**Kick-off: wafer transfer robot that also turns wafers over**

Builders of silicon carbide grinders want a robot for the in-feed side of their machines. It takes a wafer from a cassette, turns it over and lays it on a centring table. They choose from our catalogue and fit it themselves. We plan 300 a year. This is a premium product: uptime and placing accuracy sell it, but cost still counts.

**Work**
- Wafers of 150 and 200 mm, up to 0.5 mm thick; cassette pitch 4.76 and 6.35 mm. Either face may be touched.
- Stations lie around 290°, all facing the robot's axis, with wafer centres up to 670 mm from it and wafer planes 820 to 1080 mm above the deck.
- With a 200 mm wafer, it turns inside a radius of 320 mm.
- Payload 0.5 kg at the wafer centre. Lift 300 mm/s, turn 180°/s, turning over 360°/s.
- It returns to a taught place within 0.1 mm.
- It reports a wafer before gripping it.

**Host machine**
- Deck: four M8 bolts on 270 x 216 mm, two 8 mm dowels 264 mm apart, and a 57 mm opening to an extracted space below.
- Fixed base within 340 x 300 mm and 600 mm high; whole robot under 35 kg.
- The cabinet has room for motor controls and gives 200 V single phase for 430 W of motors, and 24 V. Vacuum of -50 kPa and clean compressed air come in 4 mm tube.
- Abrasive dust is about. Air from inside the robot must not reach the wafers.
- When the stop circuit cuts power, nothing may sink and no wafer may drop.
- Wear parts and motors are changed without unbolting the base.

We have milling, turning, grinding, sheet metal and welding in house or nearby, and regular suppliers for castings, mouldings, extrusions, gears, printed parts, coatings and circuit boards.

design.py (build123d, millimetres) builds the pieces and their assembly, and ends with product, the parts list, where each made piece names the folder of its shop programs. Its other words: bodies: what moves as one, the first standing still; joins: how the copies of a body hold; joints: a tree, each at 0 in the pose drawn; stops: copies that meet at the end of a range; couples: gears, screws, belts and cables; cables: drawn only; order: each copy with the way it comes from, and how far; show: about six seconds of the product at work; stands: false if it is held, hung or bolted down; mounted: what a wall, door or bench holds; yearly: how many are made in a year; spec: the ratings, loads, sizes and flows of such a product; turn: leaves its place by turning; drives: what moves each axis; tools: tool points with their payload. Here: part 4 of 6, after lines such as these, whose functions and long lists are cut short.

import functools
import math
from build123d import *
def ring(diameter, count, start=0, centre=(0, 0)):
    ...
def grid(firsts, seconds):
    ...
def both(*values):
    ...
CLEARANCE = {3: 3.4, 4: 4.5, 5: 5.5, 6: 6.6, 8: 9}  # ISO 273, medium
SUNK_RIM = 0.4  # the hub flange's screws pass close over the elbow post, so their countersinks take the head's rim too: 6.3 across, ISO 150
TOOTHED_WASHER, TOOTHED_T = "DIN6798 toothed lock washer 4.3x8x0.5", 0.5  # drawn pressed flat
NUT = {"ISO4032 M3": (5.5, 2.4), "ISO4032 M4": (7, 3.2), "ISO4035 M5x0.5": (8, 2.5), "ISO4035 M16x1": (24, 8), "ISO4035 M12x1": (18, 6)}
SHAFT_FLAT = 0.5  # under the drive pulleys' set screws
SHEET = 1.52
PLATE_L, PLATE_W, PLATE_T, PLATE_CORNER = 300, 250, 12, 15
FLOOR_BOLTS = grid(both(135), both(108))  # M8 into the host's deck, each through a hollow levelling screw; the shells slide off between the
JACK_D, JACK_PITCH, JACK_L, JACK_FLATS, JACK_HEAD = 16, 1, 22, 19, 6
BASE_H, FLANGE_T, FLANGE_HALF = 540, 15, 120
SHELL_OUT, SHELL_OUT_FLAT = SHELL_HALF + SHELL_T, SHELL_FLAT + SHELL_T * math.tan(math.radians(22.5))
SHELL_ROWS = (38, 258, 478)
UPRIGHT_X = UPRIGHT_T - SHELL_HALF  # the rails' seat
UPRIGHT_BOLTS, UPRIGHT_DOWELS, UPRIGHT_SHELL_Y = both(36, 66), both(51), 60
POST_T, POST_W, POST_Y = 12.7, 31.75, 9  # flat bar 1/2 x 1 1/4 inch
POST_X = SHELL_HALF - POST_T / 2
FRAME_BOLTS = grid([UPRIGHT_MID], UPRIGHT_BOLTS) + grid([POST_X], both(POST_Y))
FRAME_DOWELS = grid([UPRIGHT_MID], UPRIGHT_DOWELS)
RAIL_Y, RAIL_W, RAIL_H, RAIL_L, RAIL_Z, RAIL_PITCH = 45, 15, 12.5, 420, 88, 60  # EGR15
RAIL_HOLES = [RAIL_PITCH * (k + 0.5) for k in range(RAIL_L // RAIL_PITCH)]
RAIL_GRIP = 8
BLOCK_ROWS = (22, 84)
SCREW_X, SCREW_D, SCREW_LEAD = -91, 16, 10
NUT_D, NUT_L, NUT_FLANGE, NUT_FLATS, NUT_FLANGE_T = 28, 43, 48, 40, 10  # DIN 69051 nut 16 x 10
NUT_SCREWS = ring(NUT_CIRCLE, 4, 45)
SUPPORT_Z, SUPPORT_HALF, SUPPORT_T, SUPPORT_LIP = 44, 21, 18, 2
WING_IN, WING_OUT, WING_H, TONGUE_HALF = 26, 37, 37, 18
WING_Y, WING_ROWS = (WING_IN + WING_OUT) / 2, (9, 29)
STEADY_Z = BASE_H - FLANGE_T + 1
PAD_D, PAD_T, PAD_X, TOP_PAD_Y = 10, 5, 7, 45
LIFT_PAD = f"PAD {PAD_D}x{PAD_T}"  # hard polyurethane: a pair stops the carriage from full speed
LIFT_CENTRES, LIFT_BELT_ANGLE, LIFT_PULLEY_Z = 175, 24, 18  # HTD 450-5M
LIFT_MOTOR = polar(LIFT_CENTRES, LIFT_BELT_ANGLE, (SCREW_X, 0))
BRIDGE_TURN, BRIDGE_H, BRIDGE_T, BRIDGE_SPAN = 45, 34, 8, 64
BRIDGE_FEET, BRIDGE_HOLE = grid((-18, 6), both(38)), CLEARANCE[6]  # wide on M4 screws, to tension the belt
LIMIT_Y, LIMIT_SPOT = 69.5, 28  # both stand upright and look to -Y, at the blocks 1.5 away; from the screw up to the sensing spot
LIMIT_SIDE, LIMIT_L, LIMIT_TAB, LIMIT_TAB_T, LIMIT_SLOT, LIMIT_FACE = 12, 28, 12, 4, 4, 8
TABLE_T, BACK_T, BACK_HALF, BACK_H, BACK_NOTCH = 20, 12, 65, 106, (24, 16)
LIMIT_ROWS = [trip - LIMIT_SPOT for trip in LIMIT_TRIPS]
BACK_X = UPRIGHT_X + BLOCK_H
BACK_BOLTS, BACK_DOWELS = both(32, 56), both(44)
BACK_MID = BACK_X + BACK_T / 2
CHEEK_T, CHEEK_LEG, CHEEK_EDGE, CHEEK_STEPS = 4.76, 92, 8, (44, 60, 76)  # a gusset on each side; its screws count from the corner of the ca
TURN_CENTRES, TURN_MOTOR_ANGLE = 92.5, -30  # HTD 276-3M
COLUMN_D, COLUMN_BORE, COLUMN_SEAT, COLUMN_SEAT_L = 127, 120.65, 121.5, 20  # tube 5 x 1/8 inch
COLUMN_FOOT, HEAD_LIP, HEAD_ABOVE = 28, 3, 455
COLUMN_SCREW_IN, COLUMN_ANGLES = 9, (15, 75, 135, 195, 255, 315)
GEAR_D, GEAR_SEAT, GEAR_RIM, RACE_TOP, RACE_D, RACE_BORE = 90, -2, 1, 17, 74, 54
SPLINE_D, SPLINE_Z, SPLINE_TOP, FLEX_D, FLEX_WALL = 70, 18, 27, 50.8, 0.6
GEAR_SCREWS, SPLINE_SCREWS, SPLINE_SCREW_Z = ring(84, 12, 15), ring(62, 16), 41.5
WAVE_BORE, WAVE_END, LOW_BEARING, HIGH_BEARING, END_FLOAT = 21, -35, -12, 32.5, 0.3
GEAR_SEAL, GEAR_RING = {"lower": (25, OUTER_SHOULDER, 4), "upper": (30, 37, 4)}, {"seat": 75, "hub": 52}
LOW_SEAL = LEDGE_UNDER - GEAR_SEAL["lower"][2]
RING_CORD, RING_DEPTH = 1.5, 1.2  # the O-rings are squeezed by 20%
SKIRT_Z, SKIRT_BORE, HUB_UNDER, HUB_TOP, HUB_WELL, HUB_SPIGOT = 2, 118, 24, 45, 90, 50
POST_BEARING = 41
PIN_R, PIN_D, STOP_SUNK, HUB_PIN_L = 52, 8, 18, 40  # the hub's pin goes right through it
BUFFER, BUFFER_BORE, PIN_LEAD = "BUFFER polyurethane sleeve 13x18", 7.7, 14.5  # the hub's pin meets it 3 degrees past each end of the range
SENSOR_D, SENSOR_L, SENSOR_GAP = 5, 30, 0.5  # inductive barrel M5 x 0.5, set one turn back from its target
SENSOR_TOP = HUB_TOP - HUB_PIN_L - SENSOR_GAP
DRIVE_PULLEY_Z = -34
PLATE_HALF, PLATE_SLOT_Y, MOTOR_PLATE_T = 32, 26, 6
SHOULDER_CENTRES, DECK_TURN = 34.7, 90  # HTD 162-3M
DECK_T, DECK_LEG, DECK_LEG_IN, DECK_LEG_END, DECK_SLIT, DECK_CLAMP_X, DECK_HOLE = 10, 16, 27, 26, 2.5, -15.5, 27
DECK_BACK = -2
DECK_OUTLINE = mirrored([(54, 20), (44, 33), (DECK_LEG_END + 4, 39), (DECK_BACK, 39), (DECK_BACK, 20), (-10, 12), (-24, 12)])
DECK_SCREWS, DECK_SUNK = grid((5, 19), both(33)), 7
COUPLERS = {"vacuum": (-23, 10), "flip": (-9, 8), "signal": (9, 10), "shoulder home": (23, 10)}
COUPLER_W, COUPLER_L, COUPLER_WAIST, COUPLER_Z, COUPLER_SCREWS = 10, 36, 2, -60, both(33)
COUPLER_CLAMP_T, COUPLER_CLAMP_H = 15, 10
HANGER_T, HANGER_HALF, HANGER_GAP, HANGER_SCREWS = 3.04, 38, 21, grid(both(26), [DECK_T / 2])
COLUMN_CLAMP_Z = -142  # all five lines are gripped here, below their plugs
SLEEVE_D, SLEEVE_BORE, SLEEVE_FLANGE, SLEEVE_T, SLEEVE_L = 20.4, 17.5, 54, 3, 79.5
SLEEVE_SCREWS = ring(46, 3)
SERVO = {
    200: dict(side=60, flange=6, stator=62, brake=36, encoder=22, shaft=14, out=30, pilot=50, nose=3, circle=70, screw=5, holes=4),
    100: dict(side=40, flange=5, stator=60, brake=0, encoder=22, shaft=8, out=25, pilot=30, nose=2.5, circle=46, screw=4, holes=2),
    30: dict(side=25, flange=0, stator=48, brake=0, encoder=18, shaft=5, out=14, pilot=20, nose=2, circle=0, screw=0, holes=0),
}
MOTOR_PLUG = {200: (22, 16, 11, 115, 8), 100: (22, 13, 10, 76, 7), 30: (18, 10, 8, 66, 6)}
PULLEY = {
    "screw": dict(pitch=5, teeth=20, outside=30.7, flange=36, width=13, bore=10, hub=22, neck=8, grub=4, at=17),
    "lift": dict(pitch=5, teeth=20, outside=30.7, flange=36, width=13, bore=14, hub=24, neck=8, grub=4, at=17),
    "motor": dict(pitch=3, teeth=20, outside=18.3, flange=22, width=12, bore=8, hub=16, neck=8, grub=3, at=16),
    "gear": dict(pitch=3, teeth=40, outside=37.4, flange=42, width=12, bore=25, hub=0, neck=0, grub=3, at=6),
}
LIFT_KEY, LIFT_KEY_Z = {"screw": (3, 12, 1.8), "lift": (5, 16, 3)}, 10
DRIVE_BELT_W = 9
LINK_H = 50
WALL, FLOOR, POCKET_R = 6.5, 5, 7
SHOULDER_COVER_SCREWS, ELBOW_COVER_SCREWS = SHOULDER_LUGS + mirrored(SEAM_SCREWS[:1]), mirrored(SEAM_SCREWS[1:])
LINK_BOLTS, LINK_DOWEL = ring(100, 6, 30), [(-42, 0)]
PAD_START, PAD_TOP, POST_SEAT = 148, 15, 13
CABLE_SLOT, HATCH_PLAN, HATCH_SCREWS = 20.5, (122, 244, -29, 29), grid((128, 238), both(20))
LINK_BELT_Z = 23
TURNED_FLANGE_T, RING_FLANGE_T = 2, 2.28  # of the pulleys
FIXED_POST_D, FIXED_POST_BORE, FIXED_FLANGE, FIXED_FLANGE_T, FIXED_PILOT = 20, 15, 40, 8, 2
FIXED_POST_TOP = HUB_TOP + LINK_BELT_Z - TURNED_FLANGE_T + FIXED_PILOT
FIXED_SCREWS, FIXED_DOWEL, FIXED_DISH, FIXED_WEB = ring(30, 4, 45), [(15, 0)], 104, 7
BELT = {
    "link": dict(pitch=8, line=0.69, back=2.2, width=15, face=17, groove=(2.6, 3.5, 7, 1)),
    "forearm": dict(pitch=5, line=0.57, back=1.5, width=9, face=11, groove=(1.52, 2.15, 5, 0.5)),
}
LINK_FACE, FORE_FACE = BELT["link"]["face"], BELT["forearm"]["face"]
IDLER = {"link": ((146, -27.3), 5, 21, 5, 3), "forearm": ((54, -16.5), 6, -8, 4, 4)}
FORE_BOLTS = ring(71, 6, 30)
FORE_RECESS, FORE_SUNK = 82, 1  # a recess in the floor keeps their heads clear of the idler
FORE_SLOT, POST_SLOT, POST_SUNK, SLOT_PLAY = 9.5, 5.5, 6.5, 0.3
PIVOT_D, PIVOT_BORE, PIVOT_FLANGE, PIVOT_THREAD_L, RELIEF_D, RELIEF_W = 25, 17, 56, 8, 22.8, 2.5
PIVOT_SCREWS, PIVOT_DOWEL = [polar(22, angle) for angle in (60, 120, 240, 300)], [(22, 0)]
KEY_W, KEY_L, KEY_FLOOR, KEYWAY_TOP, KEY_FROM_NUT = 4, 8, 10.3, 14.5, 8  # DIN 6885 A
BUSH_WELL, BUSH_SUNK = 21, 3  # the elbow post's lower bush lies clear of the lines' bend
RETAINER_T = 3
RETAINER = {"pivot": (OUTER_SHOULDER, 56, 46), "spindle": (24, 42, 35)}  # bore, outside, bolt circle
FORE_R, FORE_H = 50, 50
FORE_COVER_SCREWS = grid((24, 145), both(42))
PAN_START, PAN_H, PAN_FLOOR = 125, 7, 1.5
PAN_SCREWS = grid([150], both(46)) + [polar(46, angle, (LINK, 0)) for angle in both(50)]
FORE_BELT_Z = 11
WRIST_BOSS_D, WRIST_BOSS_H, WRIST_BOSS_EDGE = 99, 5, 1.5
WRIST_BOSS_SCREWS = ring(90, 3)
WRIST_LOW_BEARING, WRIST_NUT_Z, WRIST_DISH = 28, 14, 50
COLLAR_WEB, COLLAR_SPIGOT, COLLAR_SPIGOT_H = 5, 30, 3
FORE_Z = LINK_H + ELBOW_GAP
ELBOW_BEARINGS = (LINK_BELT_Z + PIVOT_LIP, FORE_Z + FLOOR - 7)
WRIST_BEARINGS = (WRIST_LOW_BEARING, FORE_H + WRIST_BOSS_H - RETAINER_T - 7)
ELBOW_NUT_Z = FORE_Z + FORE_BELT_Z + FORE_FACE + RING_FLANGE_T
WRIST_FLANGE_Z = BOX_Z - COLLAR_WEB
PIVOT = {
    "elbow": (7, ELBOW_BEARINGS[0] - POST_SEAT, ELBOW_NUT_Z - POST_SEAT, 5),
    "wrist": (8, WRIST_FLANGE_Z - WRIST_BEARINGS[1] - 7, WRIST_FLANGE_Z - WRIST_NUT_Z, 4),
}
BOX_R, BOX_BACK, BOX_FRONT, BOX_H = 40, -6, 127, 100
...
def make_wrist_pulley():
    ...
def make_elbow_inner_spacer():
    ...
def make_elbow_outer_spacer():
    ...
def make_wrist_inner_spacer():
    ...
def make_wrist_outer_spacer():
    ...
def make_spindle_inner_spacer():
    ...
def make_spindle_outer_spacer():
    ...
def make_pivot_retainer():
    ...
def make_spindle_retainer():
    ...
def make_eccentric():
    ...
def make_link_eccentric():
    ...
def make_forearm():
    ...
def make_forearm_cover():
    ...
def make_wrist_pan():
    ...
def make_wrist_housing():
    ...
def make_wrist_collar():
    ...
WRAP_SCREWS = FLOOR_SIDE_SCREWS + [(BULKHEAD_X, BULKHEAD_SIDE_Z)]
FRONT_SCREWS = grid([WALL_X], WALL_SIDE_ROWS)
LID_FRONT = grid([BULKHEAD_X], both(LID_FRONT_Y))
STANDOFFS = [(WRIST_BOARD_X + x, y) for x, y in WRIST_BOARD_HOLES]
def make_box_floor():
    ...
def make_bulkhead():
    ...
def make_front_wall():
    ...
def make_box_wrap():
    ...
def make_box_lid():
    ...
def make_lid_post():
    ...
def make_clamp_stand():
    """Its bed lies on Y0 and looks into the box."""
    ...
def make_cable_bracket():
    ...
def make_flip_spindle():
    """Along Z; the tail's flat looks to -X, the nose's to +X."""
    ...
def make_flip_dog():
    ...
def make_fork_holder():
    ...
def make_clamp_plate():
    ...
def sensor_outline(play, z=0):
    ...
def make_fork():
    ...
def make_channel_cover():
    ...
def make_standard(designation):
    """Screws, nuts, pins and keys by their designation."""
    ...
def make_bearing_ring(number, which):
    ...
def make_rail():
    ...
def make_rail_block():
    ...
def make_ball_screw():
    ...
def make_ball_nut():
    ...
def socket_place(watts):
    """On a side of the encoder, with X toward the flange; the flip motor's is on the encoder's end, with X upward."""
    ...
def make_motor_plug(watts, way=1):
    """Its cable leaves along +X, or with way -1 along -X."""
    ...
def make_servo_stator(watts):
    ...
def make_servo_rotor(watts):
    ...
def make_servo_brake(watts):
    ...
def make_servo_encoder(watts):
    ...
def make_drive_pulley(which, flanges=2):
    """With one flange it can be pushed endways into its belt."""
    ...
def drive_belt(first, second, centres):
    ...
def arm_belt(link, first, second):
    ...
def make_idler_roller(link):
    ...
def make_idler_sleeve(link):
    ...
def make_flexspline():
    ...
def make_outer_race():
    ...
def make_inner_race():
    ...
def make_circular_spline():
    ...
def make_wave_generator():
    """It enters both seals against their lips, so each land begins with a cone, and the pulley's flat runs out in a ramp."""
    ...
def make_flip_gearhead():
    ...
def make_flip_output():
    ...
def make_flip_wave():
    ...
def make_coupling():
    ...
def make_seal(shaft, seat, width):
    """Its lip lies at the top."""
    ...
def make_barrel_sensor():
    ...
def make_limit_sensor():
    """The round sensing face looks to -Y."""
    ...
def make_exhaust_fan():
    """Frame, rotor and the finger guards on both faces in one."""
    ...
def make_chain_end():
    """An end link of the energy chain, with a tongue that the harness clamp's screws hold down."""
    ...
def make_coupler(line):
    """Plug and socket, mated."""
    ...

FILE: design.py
def make_vacuum_unit(name):
    _, _, length, width, height = VACUUM_UNIT[name]
    with BuildPart() as unit:
        with BuildSketch():
            RectangleRounded(length, width, 2)
        extrude(amount=height)
        with BuildSketch():
            SlotOverall(width + 16, 8, rotation=90)
        extrude(amount=UNIT_FOOT)
        with Locations((0, 0, UNIT_PORT_Z)):
            Cylinder(4.5, length + 2 * UNIT_PORT_L, rotation=(0, 90, 0))
        drill(facing("+Z", UNIT_FOOT, unit_screws(name)), CLEARANCE[3], UNIT_FOOT)
    return unit.part


@functools.cache
def make_socket(coding):
    """Twelve pins and two keys; the second key's angle codes the socket."""
    with BuildPart() as socket:
        revolve(half_section([(0, -SOCKET_IN), (12, -SOCKET_IN), (12, -12), (SOCKET_THREAD, -12), (SOCKET_THREAD, 0), (SOCKET_FLANGE, 0), (SOCKET_FLANGE, 3),
                              (17, 3), (17, SOCKET_OUT), (14, SOCKET_OUT), (14, 7), (0, 7)]))
        with Locations((0, 0, 7)), Locations(*ring(9, 9), *ring(3.4, 3)):
            Cylinder(0.5, 7, align=STANDING)
        with Locations((0, 0, 7)), Locations(*[Rot(0, 0, angle) * Pos(6.6, 0) for angle in (0, coding)]):
            Box(1.4, 2, 9, align=STANDING)
    return socket.part


def make_vacuum_inlet():
    with BuildPart() as union:
        revolve(half_section([(0, -SOCKET_IN), (10, -SOCKET_IN), (10, -12), (UNION_THREAD, -12), (UNION_THREAD, 0, 0), (10, 0), (10, 12), (0, 12)]))
        extrude(hexagon(14), 4)
        Hole(2.05)
    return union.part


def make_wall_elbow():
    """Z points out of the box; the inner leg points to -X."""
    with BuildPart() as elbow:
        revolve(half_section([(0, -15), (11, -15), (11, -SHEET), (8, -SHEET), (8, 11), (6.5, 11), (6.5, 15), (8, 15), (8, 17), (0, 17)], 0.3))
        with Locations((-6, 0, -10)):
            Cylinder(4.5, 14, rotation=(0, 90, 0))
        drill(facing("+Z", 17, [(0, 0)]), 4.1, 29)
        drill(facing("-X", -13, [(0, -10)]), 4.1, 13)
    return elbow.part


def make_grommet():
    with BuildPart() as grommet:
        revolve(half_section([(GROMMET_BORE, -SHEET - 1.5), (GROMMET_D, -SHEET - 1.5), (GROMMET_D, -SHEET), (GROMMET_HOLE, -SHEET), (GROMMET_HOLE, 0),
                              (GROMMET_D, 0), (GROMMET_D, 1.5), (GROMMET_BORE, 1.5)]))
    return grommet.part


def make_elbow_nut():
    with BuildPart() as nut:
        extrude(hexagon(10), 7)
        Hole(4)
    return nut.part


def make_hand_elbow():
    """Screwed in along Z; the leg for the tube points to +X."""
    with BuildPart() as elbow:
        revolve(half_section([(0, -3.5), (5, -3.5), (5, 0), (8, 0), (8, 11), (0, 11)], 0.3))
        with Locations((HAND_ELBOW_LEG / 2, 0, 7)):
            Cylinder(3.8, HAND_ELBOW_LEG, rotation=(0, 90, 0))
        drill(facing("-Z", -3.5, [(0, 0)]), PORT_D, 11)
        drill(facing("+X", HAND_ELBOW_LEG, [(0, 7)]), 4.1, HAND_ELBOW_LEG)
    return elbow.part


def make_tube_clip():
    with BuildPart() as clip:
        with BuildSketch():
            Polygon(*oblong(-3.5, CLIP_REACH, -1, 0), align=None)
            with Locations((CLIP_REACH, -3.2)):
                Circle(3.2)
                Circle(2.2, mode=Mode.SUBTRACT)
        extrude(amount=3.2, both=True)
        drill(facing("-Y", -1, [(0, 0)]), CLEARANCE[3], 1)
    return clip.part


def make_sensor_plug():
    width, length, height = PLUG_SIZE
    with BuildPart() as plug:
        with Locations((0, 0, -PLUG_DROP)):
            Box(width, length / 2, height, align=(Align.CENTER, Align.MAX, Align.CENTER))
            Box(width - 1.5, length, height - 2, align=(Align.CENTER, Align.MAX, Align.CENTER))
        with Locations((0, 0, 4)):
            Box(width, 3, PLUG_DROP, align=(Align.CENTER, Align.MAX, Align.MAX))
        drill(facing("-Y", -3, [(0, 0)]), CLEARANCE[3], 3)
    return plug.part


@functools.cache
def make_hex_standoff():
    with BuildPart() as standoff:
        extrude(hexagon(5.5), STANDOFF_L)
        Cylinder(1.5, 6, align=HANGING)
        drill(facing("+Z", STANDOFF_L, [(0, 0)]), 3, 7)
    return standoff.part


def make_wafer_sensor():
    with BuildPart() as sensor:
        extrude(sensor_outline(0), SENSOR_DEPTH)
    return sensor.part


# ---------------------------------------------------------------- where the small parts go

SOCKET_PLACES = facing("+Y", 0, SOCKETS, PANEL)
LIFT_PULLEYS = {"screw": Pos(SCREW_X, 0, LIFT_PULLEY_Z), "lift": Pos(*LIFT_MOTOR, LIFT_PULLEY_Z) * Rot(0, 0, BRIDGE_TURN + 90)}
TURN_SERVO, SHOULDER_SERVO = TURN_PLATE * ON_PLATE, SHOULDER_PLATE * ON_PLATE * Rot(0, 0, 180)
# Watts, the way that the cable leaves, place
PLUGS = {name: (watts, way, frame * socket_place(watts)) for name, watts, way, frame in
         (("Lift", 200, 1, LIFT_SERVO), ("Turn", 100, 1, TURN_SERVO), ("Shoulder", 100, -1, SHOULDER_SERVO), ("Flip", 30, 1, FLIP_SERVO))}
COUPLER_PLACES = {line: DECK * Pos(DECK_BACK - HANGER_T - d / 2, lane, COUPLER_Z) for line, (lane, d) in COUPLERS.items()}
COUPLER_CLAMP = HANGER * Pos(0, COUPLER_Z, HANGER_T)
COLUMN_CLAMP = DECK * Pos(DECK_BACK - HANGER_T, -HANGER_NUTS[0][0], COLUMN_CLAMP_Z) * Rot(0, 180, 0)
GEAR_PULLEYS = (TABLE * Pos(0, 0, DRIVE_PULLEY_Z), HEAD * Pos(0, 0, DRIVE_PULLEY_Z))
FIXED_POST = HEAD * Rot(0, 0, DECK_TURN) * Pos(0, 0, FIXED_POST_TOP)
FIXED_PULLEY = FIXED_POST * Pos(0, 0, -FIXED_PILOT)
ELBOW_POST = ELBOW * Pos(0, 0, POST_SEAT)
WRIST_SHAFT = YAW * Pos(0, 0, WRIST_FLANGE_Z) * OVER
SPINDLE_AXIS = HAND * ALONG
NEAR_SIDE = WRIST * Pos(0, -BOX_R, 0)
ON_BRACKET = NEAR_SIDE * Pos(0, -BRACKET_T, 0)
WALL_ELBOW = NEAR_SIDE * Pos(UNION_AT[0], 0, UNION_AT[1]) * Rot(90, 0, 0)
HAND_ELBOW = HAND * Plane((HOLDER_BACK, CHANNEL_Y, PORT_Z), x_dir=(0, 0, -1), z_dir=(-1, 0, 0)).location
RETAINERS = {"Support": SUPPORT * Pos(0, 0, SUPPORT_T), "Elbow": FORE * Pos(0, 0, FLOOR), "Wrist": CARTRIDGE * Pos(0, 0, WRIST_BEARINGS[1] + 7),
             "Spindle": SPINDLE_AXIS * Pos(0, 0, SPINDLE_BEARINGS[0]) * OVER}
ELBOW_HUB_AT = FORE * Pos(0, 0, -FORE_Z)
HUB_FLANGE_AT, WRIST_FLANGE_AT = ELBOW_HUB_AT * Pos(0, 0, LINK_BELT_Z) * OVER, YAW * Pos(0, 0, FORE_BELT_Z) * OVER
SENSORS = [*facing("+Z", SENSOR_TOP, TURN_HOME, TABLE), *facing("+Z", SENSOR_TOP, SHOULDER_HOME, HEAD), *facing("+X", DOG_X - SENSOR_GAP, [(FLIP_SENSOR_Y, 0)], HAND)]


def grub(frame, which, length):
    pulley = PULLEY[which]
    return facing("+X", pulley["bore"] / 2 - SHAFT_FLAT + length, [(0, pulley["at"])], frame)


def motor_screws(frame, watts):
    servo = SERVO[watts]
    return facing("-Z", -servo["flange"], ring(servo["circle"], servo["holes"], 45), frame)


def retainer_screws(where, which):
    return facing("+Z", RETAINER_T, ring(RETAINER[which][2], 4, 45), RETAINERS[where])


def gear_ring(where, body, frame):
    z = GEAR_SEAT - RING_DEPTH / 2 if where == "seat" else SPLINE_TOP + RING_DEPTH / 2
    return f"ORING {GEAR_RING[where]}x{RING_CORD}", body, [frame * Pos(0, 0, z)]


def mouths(frame, low, high):
    return facing("-Z", low, [(0, 0)], frame) + facing("+Z", high, [(0, 0)], frame)


def lift_key(which):
    return [LIFT_PULLEYS[which] * Rot(0, 0, 180) * Pos(PULLEY[which]["bore"] / 2 - LIFT_KEY[which][2], 0, LIFT_KEY_Z)]


def clamp_screws(*frames):
    return [place for frame in frames for place in facing("+X", HARNESS_CLAMP_T, grid([0], HARNESS_SCREWS), frame)]


def plug_screw(name):
    watts, _, place = PLUGS[name]
    return [place * Pos(0, 0, MOTOR_PLUG[watts][2])]


def idler_top(link):
    return facing("+Z", idler_length(link) + IDLER[link][4], [(IDLER[link][1], 0)], IDLERS[link])


def key_place(frame, which):
    return [frame * Pos(KEY_FLOOR, 0, PIVOT[which][2] - KEY_FROM_NUT)]


PLATE_SLOTS = grid([0], both(PLATE_SLOT_Y))

# Cap screws are class 12.9 and set screws 45H, both plated; button heads, countersunk screws and nuts are A2.
# Locknuts, set screws and all screws in the drives and the arm are set with medium thread locker, except those of covers and slots.
# Name: designation, body, places
HARDWARE = {
    "Base screw": ("ISO4762 M6x20", "base", facing("-Z", 6.5, FRAME_BOLTS)),
    "Levelling screw": ("JACK hollow levelling screw 16x22", "base", facing("+Z", JACK_L, FLOOR_BOLTS)),
    "Levelling nut": ("ISO4035 M16x1", "base", facing("+Z", PLATE_T, FLOOR_BOLTS)),
    "Fan screw": ("ISO7380 M4x30", "base", facing("+Z", FAN_H, FAN_SCREWS, FAN)),
    "Guard screw": ("ISO4762 M3x25", "base", facing("+Z", GUARD_SIZE[2] - 4, GUARD_SCREWS, GUARD)),
    "Base dowel": ("ISO2338 5x16", "base", facing("-Z", PLATE_T + 8, FRAME_DOWELS)),
    "Flange screw": ("ISO4762 M6x20", "base", facing("+Z", BASE_H - 6.5, FRAME_BOLTS)),
    "Flange dowel": ("ISO2338 5x16", "base", facing("+Z", BASE_H - FLANGE_T - 8, FRAME_DOWELS)),
    "Rail screw": ("ISO4762 M3x16", "base", facing("+X", RAIL_GRIP, grid(both(RAIL_Y), [RAIL_Z + z for z in RAIL_HOLES]), UPRIGHT)),
    "Limit screw": ("ISO4762 M3x10", "base", facing("+X", LIMIT_TAB_T, grid([LIMIT_Y], LIMIT_ROWS), UPRIGHT)),
    "Support screw": ("ISO4762 M4x40", "base", facing("+X", SUPPORT_HALF, grid(both(WING_Y), WING_ROWS), SUPPORT)),
    "Support retainer screw": ("ISO7046 M3x8", "base", retainer_screws("Support", "spindle")),
    "Lower pad": (LIFT_PAD, "base", facing("-Z", WING_H, grid([PAD_X], both(WING_Y)), SUPPORT)),
    "Upper pad": (LIFT_PAD, "base", facing("+Z", BASE_H - FLANGE_T, grid([BACK_MID], both(TOP_PAD_Y)))),
    "Bridge screw": ("SEMS M4x40", "base", facing("+Z", BRIDGE_H, BRIDGE_FEET, BRIDGE)),
    "Lift motor screw": ("ISO4762 M5x12", "base", motor_screws(LIFT_SERVO, 200)),
    "Lift plug screw": ("ISO4762 M3x14", "base", plug_screw("Lift")),
    "Panel screw": ("ISO4762 M4x10", "base", facing("+Z", PANEL_T, grid(PANEL_SCREWS, [-PANEL_SCREW_IN]), PANEL)),
    "Earth screw": ("ISO4762 M4x12", "base", facing("-Y", -PANEL_T, [EARTH_AT], PANEL)),
    "Earth washer": (TOOTHED_WASHER, "base", facing("+Y", 0, [EARTH_AT], PANEL)),
    "Earth nut": ("ISO4032 M4", "base", facing("+Y", TOOTHED_T, [EARTH_AT], PANEL)),
    "Earth lug washer": (TOOTHED_WASHER, "base", facing("+Y", TOOTHED_T + NUT["ISO4032 M4"][1], [EARTH_AT], PANEL)),
    "Earth lug nut": ("ISO4032 M4", "base", facing("+Y", 2 * TOOTHED_T + NUT["ISO4032 M4"][1], [EARTH_AT], PANEL)),
    "Bond washer": (TOOTHED_WASHER, "base", facing("+Z", PLATE_T, [BOND_AT])),
    "Bond screw": ("ISO4762 M4x8", "base", facing("+Z", PLATE_T + TOOTHED_T, [BOND_AT])),
    "Socket nut": ("ISO4035 M16x1", "base", facing("-Y", -PANEL_T, SOCKETS, PANEL)),
    "Inlet nut": ("ISO4035 M12x1", "base", facing("-Y", -PANEL_T, [VACUUM_INLET], PANEL)),
    "Panel standoff": ("STANDOFF M3x10", "base", facing("+Z", -BASE_BOARD_LIFT, BASE_BOARD_HOLES, BASE_PCB)),
    "Junction board screw": ("ISO4762 M3x6", "base", facing("+Z", BOARD_T, BASE_BOARD_HOLES, BASE_PCB)),

    "Guide screw": ("ISO7380 M4x10", "base", facing("+Y", GUIDE_T, GUIDE_SCREWS, GUIDE)),
    "Guide nut": ("CLINCH M3", "base", facing("+X", GUIDE_T, GUIDE_NUTS, GUIDE)),
    "Guide clamp screw": ("ISO4762 M3x16", "base", clamp_screws(GUIDE_CLAMP, LOW_CLAMP)),
    "Vacuum unit screw": ("ISO4762 M3x8", "base", [place for name, frame in UNITS.items() for place in facing("+Z", UNIT_FOOT, unit_screws(name), frame)]),
    "Shell screw": ("ISO7380 M4x8", "base", facing("+X", SHELL_OUT, grid(both(POST_Y), SHELL_ROWS), Pos(0, 0, PLATE_T))
                    + facing("-X", -SHELL_OUT, grid(both(UPRIGHT_SHELL_Y), SHELL_ROWS), Pos(0, 0, PLATE_T))),
    "Screw locknut": ("KM1 locknut M12x1", "lift screw", facing("-Z", SUPPORT_LIP, [(0, 0)], SUPPORT)),
    "Screw pulley set screw": ("ISO4026 M4x5", "lift screw", grub(LIFT_PULLEYS["screw"], "screw", 5)),
    "Screw key": ("DIN6885 parallel key 3x3x12", "lift screw", lift_key("screw")),
    "Lift pulley set screw": ("ISO4026 M4x5", "lift rotor", grub(LIFT_PULLEYS["lift"], "lift", 5)),
    "Lift key": ("DIN6885 parallel key 5x5x16", "lift rotor", lift_key("lift")),
    "Block screw": ("ISO4762 M4x12", "carriage", facing("+X", BACK_X + BACK_T - 4.5, BLOCK_SCREWS, TABLE)),
    "Back screw": ("ISO4762 M5x25", "carriage", facing("-Z", 5.5 - TABLE_T, grid([BACK_MID], BACK_BOLTS), TABLE)),
    "Back dowel": ("ISO2338 4x16", "carriage", facing("-Z", 8, grid([BACK_MID], BACK_DOWELS), TABLE)),
    "Cheek screw": ("ISO10642 M5x16", "carriage", [place for cheek in CHEEKS for place in facing("+Z", CHEEK_T, CHEEK_HOLES, cheek)]),
    "Ball nut screw": ("ISO4762 M5x20", "carriage", facing("-Z", -TABLE_T - NUT_FLANGE_T, NUT_SCREWS, TABLE * Pos(SCREW_X, 0))),
    "Turn seat O-ring": gear_ring("seat", "carriage", TABLE),
    "Turn gear screw": ("ISO4762 M3x25", "carriage", facing("+Z", RACE_TOP, GEAR_SCREWS, TABLE)),
    "Turn plate screw": ("SEMS M4x12", "carriage", facing("+Z", MOTOR_PLATE_T, PLATE_SLOTS, TURN_PLATE)),
    "Turn motor screw": ("ISO4762 M4x10", "carriage", motor_screws(TURN_SERVO, 100)),
    "Turn plug screw": ("ISO4762 M3x12", "carriage", plug_screw("Turn")),
    "Turn stop pin": ("ISO8734 8x36", "carriage", facing("+Z", -STOP_SUNK, TURN_PIN, TABLE)),
    "Turn buffer": (BUFFER, "carriage", facing("+Z", 0, TURN_PIN, TABLE)),
    "Turn sensor nut": ("ISO4035 M5x0.5", "carriage", facing("-Z", -TABLE_T, TURN_HOME, TABLE)),
    "Table clamp screw": ("ISO4762 M3x20", "carriage", clamp_screws(TABLE_CLAMP)),
    "Turn pinion set screw": ("ISO4026 M3x4", "turn rotor", grub(TURN_SERVO * ON_SHAFT, "motor", 4)),
    "Turn pulley set screw": ("ISO4026 M3x4", "turn wave", grub(GEAR_PULLEYS[0], "gear", 4)),
    "Turn hub O-ring": gear_ring("hub", "column", TABLE),
    "Turn spline screw": ("ISO4762 M3x30", "column", facing("+Z", SPLINE_SCREW_Z, SPLINE_SCREWS, TABLE)),
    "Turn hub pin": ("ISO8734 8x40", "column", facing("+Z", HUB_TOP - HUB_PIN_L, TURN_HOME, TABLE)),
    "Sleeve screw": ("ISO4762 M3x8", "column", facing("+Z", SPLINE_SCREW_Z + SLEEVE_T, SLEEVE_SCREWS, TABLE)),
    "Column foot screw": ("ISO7380 M4x8", "column", radial(COLUMN_D, COLUMN_FOOT + COLUMN_SCREW_IN - 1, TABLE)),
    "Column head screw": ("ISO7380 M4x8", "column", radial(COLUMN_D, -HEAD_LIP - COLUMN_SCREW_IN, HEAD)),
    "Shoulder seat O-ring": gear_ring("seat", "column", HEAD),
    "Shoulder gear screw": ("ISO4762 M3x25", "column", facing("+Z", RACE_TOP, GEAR_SCREWS, HEAD)),
    "Shoulder stop pin": ("ISO8734 8x36", "column", facing("+Z", -STOP_SUNK, SHOULDER_PINS, HEAD)),
    "Shoulder buffer": (BUFFER, "column", facing("+Z", 0, SHOULDER_PINS, HEAD)),
    "Shoulder sensor nut": ("ISO4035 M5x0.5", "column", facing("-Z", -TABLE_T, SHOULDER_HOME, HEAD)),
    "Deck screw": ("ISO4762 M4x25", "column", facing("-Z", DECK_SUNK, DECK_SCREWS, DECK)),
    "Deck clamp screw": ("ISO4762 M5x20", "column", facing("+Y", DECK_OUTLINE[6][1], [(DECK_CLAMP_X, DECK_T / 2)], DECK)),
    "Shoulder plate screw": ("SEMS M4x12", "column", facing("+Z", MOTOR_PLATE_T, PLATE_SLOTS, SHOULDER_PLATE)),
    "Shoulder motor screw": ("ISO4762 M4x10", "column", motor_screws(SHOULDER_SERVO, 100)),
    "Shoulder plug screw": ("ISO4762 M3x12", "column", plug_screw("Shoulder")),
    "Coupler plate screw": ("ISO4762 M3x8", "column", facing("+Z", HANGER_T, HANGER_SCREWS, HANGER)),
    "Coupler clamp screw": ("ISO4762 M3x25", "column", facing("+Z", COUPLER_CLAMP_T, grid(COUPLER_SCREWS, [0]), COUPLER_CLAMP)),
    "Coupler clamp nut": ("ISO4032 M3", "column", facing("-Z", 0, grid(COUPLER_SCREWS, [COUPLER_Z]), HANGER)),
    "Column clamp nut": ("CLINCH M3", "column", facing("-Z", 0, HANGER_NUTS, HANGER)),
    "Column clamp screw": ("ISO4762 M3x16", "column", clamp_screws(COLUMN_CLAMP)),
    "Fixed pulley screw": ("ISO4762 M4x12", "column", facing("+Z", FIXED_WEB, FIXED_SCREWS, FIXED_PULLEY)),
    "Fixed pulley dowel": ("ISO2338 3x10", "column", facing("+Z", -6, FIXED_DOWEL, FIXED_POST)),
    "Post bush": ("BUSH nylon cable bush 17x5", "column", facing("+Z", FIXED_WEB, [(0, 0)], FIXED_PULLEY)),
    "Shoulder pinion set screw": ("ISO4026 M3x4", "shoulder rotor", grub(SHOULDER_SERVO * ON_SHAFT, "motor", 4)),
    "Shoulder pulley set screw": ("ISO4026 M3x4", "shoulder wave", grub(GEAR_PULLEYS[1], "gear", 4)),
    "Shoulder hub O-ring": gear_ring("hub", "lower link", HUB),
    "Shoulder spline screw": ("ISO4762 M3x30", "lower link", facing("+Z", SPLINE_SCREW_Z, SPLINE_SCREWS, HUB)),
    "Shoulder hub pin": ("ISO8734 8x40", "lower link", facing("+Z", HUB_TOP - HUB_PIN_L, [(PIN_R, 0)], HUB)),
    "Link screw": ("ISO4762 M5x16", "lower link", facing("+Z", FLOOR, LINK_BOLTS, LOWER)),
    "Link dowel": ("ISO2338 5x12", "lower link", facing("+Z", -8, LINK_DOWEL, LOWER)),
    "Elbow post screw": ("SEMS M5x14", "lower link", facing("-Z", POST_SUNK, PIVOT_SCREWS, ELBOW)),
    "Trough insert": ("INSERT M3x4", "lower link", facing("+Z", 0, grid([0], ARM_CLAMP_SCREWS), ARM_CLAMPS[0])),
    "Trough screw": ("ISO4762 M3x10", "lower link", facing("+Z", TROUGH_TOP - 3.5, grid([PILLAR_X], PILLAR_SCREWS), LOWER)),
    "Hatch screw": ("ISO7380 M3x6", "lower link", facing("-Z", -SHEET, HATCH_SCREWS, LOWER)),
    "Link clamp screw": ("ISO7380 M3x12", "lower link", facing("+Z", ARM_CLAMP_T, grid([0], ARM_CLAMP_SCREWS), ARM_CLAMPS[0])),
    "Elbow bush": ("BUSH nylon cable bush 17x8", "lower link", mouths(ELBOW_POST, BUSH_SUNK, PIVOT["elbow"][2] + PIVOT_THREAD_L)),
    "Link idler screw": ("ISO7380 M5x35", "lower link", idler_top("link")),
    "Link cover screw": ("ISO7046 M3x8", "lower link", facing("+Z", LINK_H, SHOULDER_COVER_SCREWS + ELBOW_COVER_SCREWS, LOWER)),
    "Elbow key": ("DIN6885 parallel key 4x4x8", "lower link", key_place(ELBOW_POST, "elbow")),
    "Elbow locknut": ("KM5 locknut M25x1.5", "lower link", facing("+Z", ELBOW_NUT_Z, [(0, 0)], ELBOW)),
    "Forearm screw": ("SEMS M4x12", "forearm", facing("+Z", FLOOR - FORE_SUNK, FORE_BOLTS, FORE)),
    "Hub flange screw": ("ISO7046 M3x8", "forearm", facing("+Z", RING_FLANGE_T - SUNK_RIM, flange_screws("hub"), HUB_FLANGE_AT)),
    "Forearm clamp screw": ("ISO4762 M3x12", "forearm", facing("+Z", ARM_CLAMP_T, grid([0], ARM_CLAMP_SCREWS), ARM_CLAMPS[1])),
    "Elbow retainer screw": ("ISO7046 M3x8", "forearm", retainer_screws("Elbow", "pivot")),
    "Wrist retainer screw": ("ISO7046 M3x8", "forearm", retainer_screws("Wrist", "pivot")),
    "Wrist housing screw": ("ISO7046 M3x12", "forearm", facing("+Z", FORE_H + WRIST_BOSS_H, WRIST_BOSS_SCREWS, CARTRIDGE)),
    "Forearm idler screw": ("ISO7380 M4x25", "forearm", idler_top("forearm")),
    "Forearm cover screw": ("ISO7046 M3x8", "forearm", facing("+Z", FORE_H, FORE_COVER_SCREWS, FORE)),
    "Pan screw": ("ISO7046 M3x12", "forearm", facing("-Z", -PAN_H, PAN_SCREWS, FORE)),
    "Wrist key": ("DIN6885 parallel key 4x4x8", "wrist", key_place(WRIST_SHAFT, "wrist")),
    "Wrist locknut": ("KM5 locknut M25x1.5", "wrist", facing("-Z", WRIST_NUT_Z, [(0, 0)], YAW)),
    "Wrist flange screw": ("ISO7046 M3x8", "wrist", facing("+Z", RING_FLANGE_T, flange_screws("wrist"), WRIST_FLANGE_AT)),
    "Wrist bush": ("BUSH nylon cable bush 17x8", "wrist", mouths(WRIST_SHAFT, 0, PIVOT["wrist"][2] + PIVOT_THREAD_L)),
    "Box screw": ("ISO4762 M4x20", "wrist", facing("+Z", BOX_FLOOR - 4.5, PIVOT_SCREWS, WRIST)),
    "Box dowel": ("ISO2338 4x16", "wrist", facing("+Z", -COLLAR_WEB - 6, PIVOT_DOWEL, WRIST)),
    "Wall screw": ("ISO4762 M4x12", "wrist", facing("-Z", 4.5, grid((BULKHEAD_X, WALL_X), WALL_BOLTS), WRIST)),
    "Bulkhead dowel": ("ISO2338 3x10", "wrist", facing("+Z", WALL_FOOT - 5, grid([BULKHEAD_X], WALL_DOWELS), WRIST)),
    "Lid post screw": ("ISO4762 M3x16", "wrist", facing("-Z", 3.5, LID_POSTS, WRIST)),
    "Stand screw": ("ISO4762 M3x16", "wrist", facing("-Z", 3.5, STAND_SCREWS, WRIST * Pos(*STAND_AT))),
    "Wrist clamp screw": ("ISO7380 M3x12", "wrist", facing("+Z", ARM_CLAMP_T, grid([0], ARM_CLAMP_SCREWS), ARM_CLAMPS[2])),
    "Flip stop bolt": ("ISO4017 M4x35", "wrist", facing("+Z", FLIP_Z - DOG_W / 2 - FLIP_OVERRUN - 2.8, STOP_BOLTS, WRIST)),
    "Flip stop nut": ("ISO4032 M4", "wrist", facing("+Z", BOX_FLOOR, STOP_BOLTS, WRIST)),
    "Gearhead screw": ("ISO4762 M3x16", "wrist", facing("+Z", BOX_WALL, FLIP_SCREWS, FLIP_GEAR)),
    "Flip plug screw": ("ISO4762 M3x10", "wrist", plug_screw("Flip")),
    "Flip sensor nut": ("ISO4035 M5x0.5", "wrist", facing("+X", FLIP_HEAD_X + BOX_WALL, [(FLIP_SENSOR_Y, 0)], HAND)),
    "Spindle retainer screw": ("ISO7046 M3x8", "wrist", retainer_screws("Spindle", "spindle")),
    "Amplifier board screw": ("ISO4762 M3x6", "wrist", facing("+Z", BOARD_T, WRIST_BOARD_HOLES, WRIST_PCB)),
    "Wrap screw": ("ISO7380 M3x6", "wrist", sideways(BOX_R, WRAP_SCREWS, WRIST) + facing("+Y", BOX_R, FRONT_SCREWS, WRIST)),
    "Bracket screw": ("ISO7380 M3x8", "wrist", facing("-Y", 0, FRONT_SCREWS, ON_BRACKET)),
    "Clip screw": ("ISO7380 M3x8", "wrist", facing("-Y", -1, [CLIP_AT], ON_BRACKET)),
    "Plug screw": ("ISO4762 M3x10", "wrist", facing("-Y", -3, [PLUG_AT], ON_BRACKET)),
    "Bracket nut": ("ISO4032 M3", "wrist", facing("+Y", 0, [CLIP_AT, PLUG_AT], NEAR_SIDE)),
    "Rear lid screw": ("ISO7380 M5x10", "wrist", facing("+Z", BOX_H, LID_POSTS, WRIST)),
    "Front lid screw": ("ISO7380 M4x8", "wrist", facing("+Z", BOX_H, LID_FRONT, WRIST)),
    "Spindle locknut": ("KM1 locknut M12x1", "hand", facing("-Z", SPINDLE_BEARINGS[0], [(0, 0)], SPINDLE_AXIS)),
    "Dog pin": ("ISO2338 3x20", "hand", facing("+Z", -10, [(DOG_X + DOG_T / 2, 0)], HAND)),
    "Gearhead set screw": ("ISO4026 M4x8", "hand", facing("+Z", FLIP_SHAFT / 2 - SHAFT_FLAT + 8, [(COUPLING_X + COUPLING_GRUBS[0], 0)], HAND)),
    "Spindle set screw": ("ISO4026 M4x8", "hand", facing("+Z", FLIP_SHAFT / 2 - SPINDLE_FLAT + 8, [(COUPLING_X + COUPLING_GRUBS[1], 0)], HAND)),
    "Holder set screw": ("ISO4026 M4x5", "hand", facing("-Z", SPINDLE_FLAT - SPINDLE_NOSE / 2 - 5, grid(HOLDER_GRUBS, [0]), HAND)),
    "Fork screw": ("ISO7046 M3x20", "hand", facing("+Z", FORK_T / 2 + CLAMP_T, CLAMP_SCREWS, HAND)),
    "Fork dowel": ("ISO2338 3x10", "hand", facing("+Z", -7, FORK_DOWELS, HAND)),
    "Port O-ring": ("ORING 3x1", "hand", facing("+Z", -FORK_T / 2 - O_RING_WELL[1] / 2, [(PORT_X, CHANNEL_Y)], HAND)),
}

# Grams of the bearings that stand back to back: a locknut clamps the inner rings, a retainer holds the outer ones
PAIRED = {"7001": {"inner": 8, "outer": 13}, "71805": {"inner": 8, "outer": 13}, "71902": {"inner": 5, "outer": 10}}
SEALED = {"6805": {"inner": 8, "outer": 14}}  # those of the wave generators
# Name: number, body and seat of the inner ring, body and seat of the outer ring, places
BEARINGS = {
    "Thrust": ("7001", "lift screw", "Ball screw-1", "base", "Screw block-1", [SUPPORT * Pos(0, 0, SUPPORT_LIP + 8 * k) for k in range(2)]),
    "Steady": ("6800", "lift screw", "Ball screw-1", "base", "Top flange-1", [Pos(SCREW_X, 0, STEADY_Z)]),
    "Turn lower": ("6805", "turn wave", "Wave generator-1", "carriage", "Carriage table-1", [TABLE * Pos(0, 0, LOW_BEARING)]),
    "Turn upper": ("6805", "turn wave", "Wave generator-1", "column", "Turn hub-1", [TABLE * Pos(0, 0, HIGH_BEARING)]),
    "Shoulder lower": ("6805", "shoulder wave", "Wave generator-2", "column", "Column head-1", [HEAD * Pos(0, 0, LOW_BEARING)]),
    "Shoulder upper": ("6805", "shoulder wave", "Wave generator-2", "lower link", "Shoulder hub-1", [HEAD * Pos(0, 0, HIGH_BEARING)]),
    "Post": ("6804", "column", "Shoulder post-1", "lower link", "Shoulder hub-1", [HEAD * Pos(0, 0, POST_BEARING)]),
    "Elbow": ("71805", "lower link", "Elbow post-1", "forearm", "Elbow hub-1", [ELBOW * Pos(0, 0, z) for z in ELBOW_BEARINGS]),
    "Wrist": ("71805", "wrist", "Wrist shaft-1", "forearm", "Wrist housing-1", [YAW * Pos(0, 0, z) for z in WRIST_BEARINGS]),
    "Spindle": ("71902", "hand", "Flip spindle-1", "wrist", "Front wall-1", [SPINDLE_AXIS * Pos(0, 0, x) for x in SPINDLE_BEARINGS]),
}


def hardware(name):
    designation, _, places = HARDWARE[name]
    return [place * make_standard(designation) for place in places]


def motor_plug(name):
    watts, way, place = PLUGS[name]
    return place * make_motor_plug(watts, way)


def rings(name, which):
    return [place * make_bearing_ring(BEARINGS[name][0], which) for place in BEARINGS[name][-1]]


if __name__ == "__main__":
    clamp, arm_clamp, motor_plate, cheek, lid_post = make_harness_clamp(), make_arm_clamp(), make_motor_plate(), make_carriage_cheek(), make_lid_post()
    pivot_retainer, spindle_retainer, rail, block = make_pivot_retainer(), make_spindle_retainer(), make_rail(), make_rail_block()
    drives, servos = (TABLE, HEAD), (TURN_SERVO, SHOULDER_SERVO)
    low_seal, high_seal = make_seal(*GEAR_SEAL["lower"]), make_seal(*GEAR_SEAL["upper"])
    belt_lift = (PULLEY["gear"]["width"] - DRIVE_BELT_W) / 2
    assembly = Compound(children=[
        make_base_plate(),  # Base plate-1
        UPRIGHT * make_upright(),  # Upright-1
        Pos(POST_X, 0, PLATE_T) * make_front_post(),  # Front post-1
        Pos(0, 0, BASE_H - FLANGE_T) * make_top_flange(),  # Top flange-1
        Pos(0, 0, PLATE_T) * make_shell(),  # Shell-1
        Pos(0, 0, PLATE_T) * make_window_shell(),  # Window shell-1
        PANEL * make_connector_panel(),  # Connector panel-1
        SOCKET_PLACES[0] * make_socket(SOCKET_KEYS["Turn"]),  # Turn socket-1
        SOCKET_PLACES[1] * make_socket(SOCKET_KEYS["Shoulder"]),  # Shoulder socket-1
        SOCKET_PLACES[2] * make_socket(SOCKET_KEYS["Flip"]),  # Flip socket-1
        SOCKET_PLACES[3] * make_socket(SOCKET_KEYS["Signal"]),  # Signal socket-1
        SOCKET_PLACES[4] * make_socket(SOCKET_KEYS["Lift"]),  # Lift socket-1
        facing("+Y", 0, [VACUUM_INLET], PANEL)[0] * make_vacuum_inlet(),  # Vacuum inlet-1
        BASE_PCB * make_junction_board(),  # Junction board-1
        UNITS["valve"] * make_vacuum_unit("valve"),  # Vacuum valve-1
        UNITS["switch"] * make_vacuum_unit("switch"),  # Vacuum switch-1
        UNITS["filter"] * make_vacuum_unit("filter"),  # Vacuum filter-1
        GUIDE * make_harness_guide(),  # Harness guide-1
        *[place * clamp for place in (GUIDE_CLAMP, TABLE_CLAMP, LOW_CLAMP, COLUMN_CLAMP)],  # Harness clamp
        *[place * make_chain_end() for place in CHAIN_ENDS],  # Chain end
        GUARD * make_belt_guard(),  # Belt guard-1
        FAN * make_exhaust_fan(),  # Exhaust fan-1
        *[UPRIGHT * Pos(0, y, RAIL_Z) * rail for y in both(RAIL_Y)],  # Rail
        *[TABLE * Pos(UPRIGHT_X, y, z) * block for y, z in grid(both(RAIL_Y), BLOCK_ROWS)],  # Rail block
        *[UPRIGHT * Pos(0, LIMIT_Y, z) * make_limit_sensor() for z in LIMIT_ROWS],  # Limit sensor
        SUPPORT * make_screw_block(),  # Screw block-1
        Pos(SCREW_X, 0, 0) * make_ball_screw(),  # Ball screw-1
        TABLE * Pos(SCREW_X, 0, -TABLE_T) * make_ball_nut(),  # Ball nut-1
        LIFT_PULLEYS["screw"] * make_drive_pulley("screw"),  # Screw pulley-1
        LIFT_PULLEYS["lift"] * make_drive_pulley("lift"),  # Lift pulley-1
        LIFT_PULLEYS["screw"] * Pos(0, 0, 2) * Rot(0, 0, LIFT_BELT_ANGLE) * drive_belt("screw", "lift", LIFT_CENTRES),  # Lift belt-1
        BRIDGE * make_motor_bridge(),  # Motor bridge-1
        LIFT_SERVO * make_servo_stator(200),  # Lift motor stator-1
        LIFT_SERVO * make_servo_rotor(200),  # Lift motor rotor-1
        LIFT_SERVO * make_servo_brake(200),  # Lift brake-1
        LIFT_SERVO * make_servo_encoder(200),  # Lift encoder-1
        motor_plug("Lift"),  # Lift plug-1
        motor_plug("Turn"),  # Turn plug-1
        motor_plug("Shoulder"),  # Shoulder plug-1
        motor_plug("Flip"),  # Flip plug-1
        TABLE * make_carriage_table(),  # Carriage table-1
        TABLE * Pos(BACK_X, 0, 0) * make_carriage_back(),  # Carriage back-1
        *[place * cheek for place in CHEEKS],  # Carriage cheek

        *[place * make_flexspline() for place in drives],  # Flexspline
        *[place * make_outer_race() for place in drives],  # Crossed roller outer ring
        *[place * make_inner_race() for place in (TABLE, HUB)],  # Crossed roller inner ring
        *[place * make_circular_spline() for place in (TABLE, HUB)],  # Circular spline
        *[place * make_wave_generator() for place in drives],  # Wave generator
        *[place * Pos(0, 0, LOW_SEAL) * low_seal for place in drives],  # Lower gear seal
        *[place * Pos(0, 0, HIGH_BEARING) * OVER * high_seal for place in drives],  # Upper gear seal
        *[place * make_drive_pulley("gear") for place in GEAR_PULLEYS],  # Gear pulley
        *[place * motor_plate for place in (TURN_PLATE, SHOULDER_PLATE)],  # Motor plate
        *[place * make_servo_stator(100) for place in servos],  # Servo stator
        *[place * make_servo_rotor(100) for place in servos],  # Servo rotor
        *[place * make_servo_encoder(100) for place in servos],  # Servo encoder
        TURN_SERVO * ON_SHAFT * make_drive_pulley("motor"),  # Motor pulley-1
        SHOULDER_SERVO * ON_SHAFT * make_drive_pulley("motor", flanges=1),  # Shoulder motor pulley-1
        GEAR_PULLEYS[0] * Pos(0, 0, belt_lift) * Rot(0, 0, TURN_MOTOR_ANGLE) * drive_belt("gear", "motor", TURN_CENTRES),  # Turn belt-1
        GEAR_PULLEYS[1] * Pos(0, 0, belt_lift) * Rot(0, 0, DECK_TURN) * drive_belt("gear", "motor", SHOULDER_CENTRES),  # Shoulder belt-1
        *[place * make_barrel_sensor() for place in SENSORS],  # Home sensor
        TABLE * make_turn_hub(),  # Turn hub-1
        TABLE * Pos(0, 0, SPLINE_SCREW_Z) * make_cable_sleeve(),  # Cable sleeve-1
        TABLE * Pos(0, 0, COLUMN_FOOT) * make_column(),  # Column-1
        HEAD * make_column_head(),  # Column head-1
        DECK * make_shoulder_deck(),  # Shoulder deck-1
        HANGER * make_coupler_plate(),  # Coupler plate-1
        COUPLER_CLAMP * make_coupler_clamp(),  # Coupler clamp-1
        COUPLER_PLACES["flip"] * make_coupler("flip"),  # Flip coupler-1
        COUPLER_PLACES["vacuum"] * make_coupler("vacuum"),  # Tube coupler-1
        COUPLER_PLACES["signal"] * make_coupler("signal"),  # Signal coupler-1
        COUPLER_PLACES["shoulder home"] * make_coupler("shoulder home"),  # Home coupler-1
        HUB * make_shoulder_hub(),  # Shoulder hub-1
        FIXED_POST * make_shoulder_post(),  # Shoulder post-1
        FIXED_PULLEY * make_shoulder_pulley(),  # Shoulder pulley-1
        LOWER * make_lower_link(),  # Lower link-1
        LOWER * Pos(0, 0, LINK_H - SHEET) * make_link_cover(),  # Link cover-1
        LOWER * Pos(0, 0, LINK_H - SHEET) * make_elbow_cover(),  # Elbow cover-1
        LOWER * Pos(0, 0, -SHEET) * make_elbow_hatch(),  # Elbow hatch-1
        LOWER * make_cable_trough(),  # Cable trough-1
        LOWER * Pos(0, 0, LINK_BELT_Z + (LINK_FACE - BELT["link"]["width"]) / 2) * arm_belt("link", "shoulder", "hub"),  # Link belt-1
        *[place * arm_clamp for place in ARM_CLAMPS],  # Arm clamp
        IDLERS["link"] * make_link_eccentric(),  # Link eccentric-1
        IDLERS["link"] * make_idler_sleeve("link"),  # Link idler sleeve-1
        IDLERS["link"] * make_idler_roller("link"),  # Link idler roller-1
        IDLERS["forearm"] * make_eccentric(),  # Eccentric-1
        IDLERS["forearm"] * make_idler_sleeve("forearm"),  # Idler sleeve-1
        IDLERS["forearm"] * make_idler_roller("forearm"),  # Idler roller-1
        ELBOW_POST * make_elbow_post(),  # Elbow post-1
        ELBOW_HUB_AT * make_elbow_hub(),  # Elbow hub-1
        HUB_FLANGE_AT * make_hub_flange(),  # Hub flange-1
        ELBOW * Pos(0, 0, ELBOW_BEARINGS[0] + 7) * make_elbow_inner_spacer(),  # Elbow inner spacer-1
        ELBOW * Pos(0, 0, ELBOW_BEARINGS[0] + 7) * make_elbow_outer_spacer(),  # Elbow outer spacer-1
        *[RETAINERS[where] * pivot_retainer for where in ("Elbow", "Wrist")],  # Pivot retainer
        *[RETAINERS[where] * spindle_retainer for where in ("Support", "Spindle")],  # Spindle retainer
        ELBOW * Pos(0, 0, FORE_Z) * make_elbow_pulley(),  # Elbow pulley-1
        ELBOW * Pos(0, 0, FORE_Z + FORE_TEETH_TOP) * make_elbow_flange(),  # Elbow flange-1
        FORE * make_forearm(),  # Forearm-1
        FORE * Pos(0, 0, FORE_H - SHEET) * make_forearm_cover(),  # Forearm cover-1
        FORE * make_wrist_pan(),  # Wrist pan-1
        FORE * Pos(0, 0, FORE_BELT_Z + (FORE_FACE - BELT["forearm"]["width"]) / 2) * arm_belt("forearm", "elbow", "wrist"),  # Forearm belt-1
        CARTRIDGE * make_wrist_housing(),  # Wrist housing-1
        YAW * Pos(0, 0, WRIST_BEARINGS[0] + 7) * make_wrist_inner_spacer(),  # Wrist inner spacer-1
        YAW * Pos(0, 0, WRIST_BEARINGS[0] + 7) * make_wrist_outer_spacer(),  # Wrist outer spacer-1
        WRIST_SHAFT * make_wrist_shaft(),  # Wrist shaft-1
        YAW * make_wrist_pulley(),  # Wrist pulley-1
        WRIST_FLANGE_AT * make_wrist_flange(),  # Wrist flange-1
        WRIST * make_wrist_collar(),  # Wrist collar-1
        WRIST * make_box_floor(),  # Box floor-1
        HAND * Pos(BULKHEAD_X, 0, 0) * make_bulkhead(),  # Bulkhead-1
        HAND * Pos(WALL_X, 0, 0) * make_front_wall(),  # Front wall-1
        *[WRIST * Pos(*at, BOX_FLOOR) * lid_post for at in LID_POSTS],  # Lid post
        WRIST * Pos(*STAND_AT, BOX_FLOOR) * make_clamp_stand(),  # Clamp stand-1
        WRIST * make_box_wrap(),  # Box wrap-1
        WRIST * Pos(0, 0, BOX_TOP) * make_box_lid(),  # Box lid-1
        NEAR_SIDE * Rot(90, 0, 0) * make_cable_bracket(),  # Cable bracket-1
        ON_BRACKET * Pos(CLIP_AT[0], 0, CLIP_AT[1]) * make_tube_clip(),  # Tube clip-1
        ON_BRACKET * Pos(PLUG_AT[0], 0, PLUG_AT[1]) * make_sensor_plug(),  # Sensor plug-1
        facing("-Y", 0, [GROMMET_AT], NEAR_SIDE)[0] * make_grommet(),  # Grommet-1
        WALL_ELBOW * make_wall_elbow(),  # Wall fitting-1
        WALL_ELBOW * make_elbow_nut(),  # Fitting nut-1
        *[WRIST * Pos(*at, BOX_FLOOR) * make_hex_standoff() for at in STANDOFFS],  # Board standoff
        WRIST_PCB * make_amplifier_board(),  # Amplifier board-1
        FLIP_SERVO * make_servo_stator(30),  # Flip motor stator-1
        FLIP_SERVO * make_servo_rotor(30),  # Flip motor rotor-1
        FLIP_SERVO * make_servo_encoder(30),  # Flip encoder-1
        FLIP_SERVO * make_flip_wave(),  # Flip wave generator-1
        FLIP_GEAR * make_flip_gearhead(),  # Flip gearhead-1
        FLIP_GEAR * make_flip_output(),  # Flip output-1
        SPINDLE_AXIS * Pos(0, 0, COUPLING_X) * make_coupling(),  # Coupling-1
        SPINDLE_AXIS * Pos(0, 0, DOG_X) * make_flip_dog(),  # Flip dog-1
        SPINDLE_AXIS * make_flip_spindle(),  # Flip spindle-1
        SPINDLE_AXIS * Pos(0, 0, SPINDLE_BEARINGS[0] + 7) * make_spindle_inner_spacer(),  # Spindle inner spacer-1
        SPINDLE_AXIS * Pos(0, 0, SPINDLE_BEARINGS[0] + 7) * make_spindle_outer_spacer(),  # Spindle outer spacer-1
        SPINDLE_AXIS * Pos(0, 0, BOX_FRONT - SEAL_T) * make_seal(SPINDLE_NECK, SEAL_D, SEAL_T),  # Spindle seal-1
        HAND * make_fork_holder(),  # Fork holder-1
        HAND_ELBOW * make_hand_elbow(),  # Hand fitting-1
        HAND * make_fork(),  # Fork-1
        HAND * Pos(0, 0, FORK_T / 2 - BAND_DEPTH) * make_channel_cover(),  # Channel cover-1
        HAND * Pos(0, 0, FORK_T / 2 - SENSOR_DEPTH) * make_wafer_sensor(),  # Wafer sensor-1
        HAND * Pos(0, 0, FORK_T / 2) * make_clamp_plate(),  # Clamp plate-1
        *rings("Thrust", "inner"),  # Thrust bearing inner ring
        *rings("Thrust", "outer"),  # Thrust bearing outer ring
        *rings("Steady", "inner"),  # Steady bearing inner ring
        *rings("Steady", "outer"),  # Steady bearing outer ring
        *rings("Turn lower", "inner"),  # Turn lower bearing inner ring
        *rings("Turn lower", "outer"),  # Turn lower bearing outer ring
        *rings("Turn upper", "inner"),  # Turn upper bearing inner ring
        *rings("Turn upper", "outer"),  # Turn upper bearing outer ring
        *rings("Shoulder lower", "inner"),  # Shoulder lower bearing inner ring
        *rings("Shoulder lower", "outer"),  # Shoulder lower bearing outer ring
        *rings("Shoulder upper", "inner"),  # Shoulder upper bearing inner ring
        *rings("Shoulder upper", "outer"),  # Shoulder upper bearing outer ring
        *rings("Post", "inner"),  # Post bearing inner ring
        *rings("Post", "outer"),  # Post bearing outer ring
        *rings("Elbow", "inner"),  # Elbow bearing inner ring
        *rings("Elbow", "outer"),  # Elbow bearing outer ring
        *rings("Wrist", "inner"),  # Wrist bearing inner ring
        *rings("Wrist", "outer"),  # Wrist bearing outer ring
        *rings("Spindle", "inner"),  # Spindle bearing inner ring
        *rings("Spindle", "outer"),  # Spindle bearing outer ring
        *hardware("Base screw"),  # Base screw
        *hardware("Levelling screw"),  # Levelling screw
        *hardware("Levelling nut"),  # Levelling nut
        *hardware("Fan screw"),  # Fan screw
        *hardware("Guard screw"),  # Guard screw
        *hardware("Base dowel"),  # Base dowel
        *hardware("Flange screw"),  # Flange screw
        *hardware("Flange dowel"),  # Flange dowel
        *hardware("Rail screw"),  # Rail screw
        *hardware("Limit screw"),  # Limit screw
        *hardware("Support screw"),  # Support screw
        *hardware("Support retainer screw"),  # Support retainer screw
        *hardware("Lower pad"),  # Lower pad
        *hardware("Upper pad"),  # Upper pad
        *hardware("Bridge screw"),  # Bridge screw
        *hardware("Lift motor screw"),  # Lift motor screw
        *hardware("Lift plug screw"),  # Lift plug screw
        *hardware("Panel screw"),  # Panel screw
        *hardware("Earth screw"),  # Earth screw
        *hardware("Earth washer"),  # Earth washer
        *hardware("Earth nut"),  # Earth nut
        *hardware("Earth lug washer"),  # Earth lug washer
        *hardware("Earth lug nut"),  # Earth lug nut
        *hardware("Bond washer"),  # Bond washer
        *hardware("Bond screw"),  # Bond screw
        *hardware("Socket nut"),  # Socket nut
        *hardware("Inlet nut"),  # Inlet nut
        *hardware("Panel standoff"),  # Panel standoff
        *hardware("Junction board screw"),  # Junction board screw
        *hardware("Guide screw"),  # Guide screw
        *hardware("Guide nut"),  # Guide nut
        *hardware("Guide clamp screw"),  # Guide clamp screw
        *hardware("Vacuum unit screw"),  # Vacuum unit screw
        *hardware("Shell screw"),  # Shell screw
        *hardware("Screw locknut"),  # Screw locknut
        *hardware("Screw pulley set screw"),  # Screw pulley set screw
        *hardware("Screw key"),  # Screw key
        *hardware("Lift pulley set screw"),  # Lift pulley set screw
        *hardware("Lift key"),  # Lift key
        *hardware("Block screw"),  # Block screw
        *hardware("Back screw"),  # Back screw
        *hardware("Back dowel"),  # Back dowel
        *hardware("Cheek screw"),  # Cheek screw
        *hardware("Ball nut screw"),  # Ball nut screw
        *hardware("Turn seat O-ring"),  # Turn seat O-ring
        *hardware("Turn gear screw"),  # Turn gear screw
        *hardware("Turn plate screw"),  # Turn plate screw
        *hardware("Turn motor screw"),  # Turn motor screw
        *hardware("Turn plug screw"),  # Turn plug screw
        *hardware("Turn stop pin"),  # Turn stop pin
        *hardware("Turn buffer"),  # Turn buffer
        *hardware("Turn sensor nut"),  # Turn sensor nut
        *hardware("Table clamp screw"),  # Table clamp screw
        *hardware("Turn pinion set screw"),  # Turn pinion set screw
        *hardware("Turn pulley set screw"),  # Turn pulley set screw
        *hardware("Turn hub O-ring"),  # Turn hub O-ring
        *hardware("Turn spline screw"),  # Turn spline screw
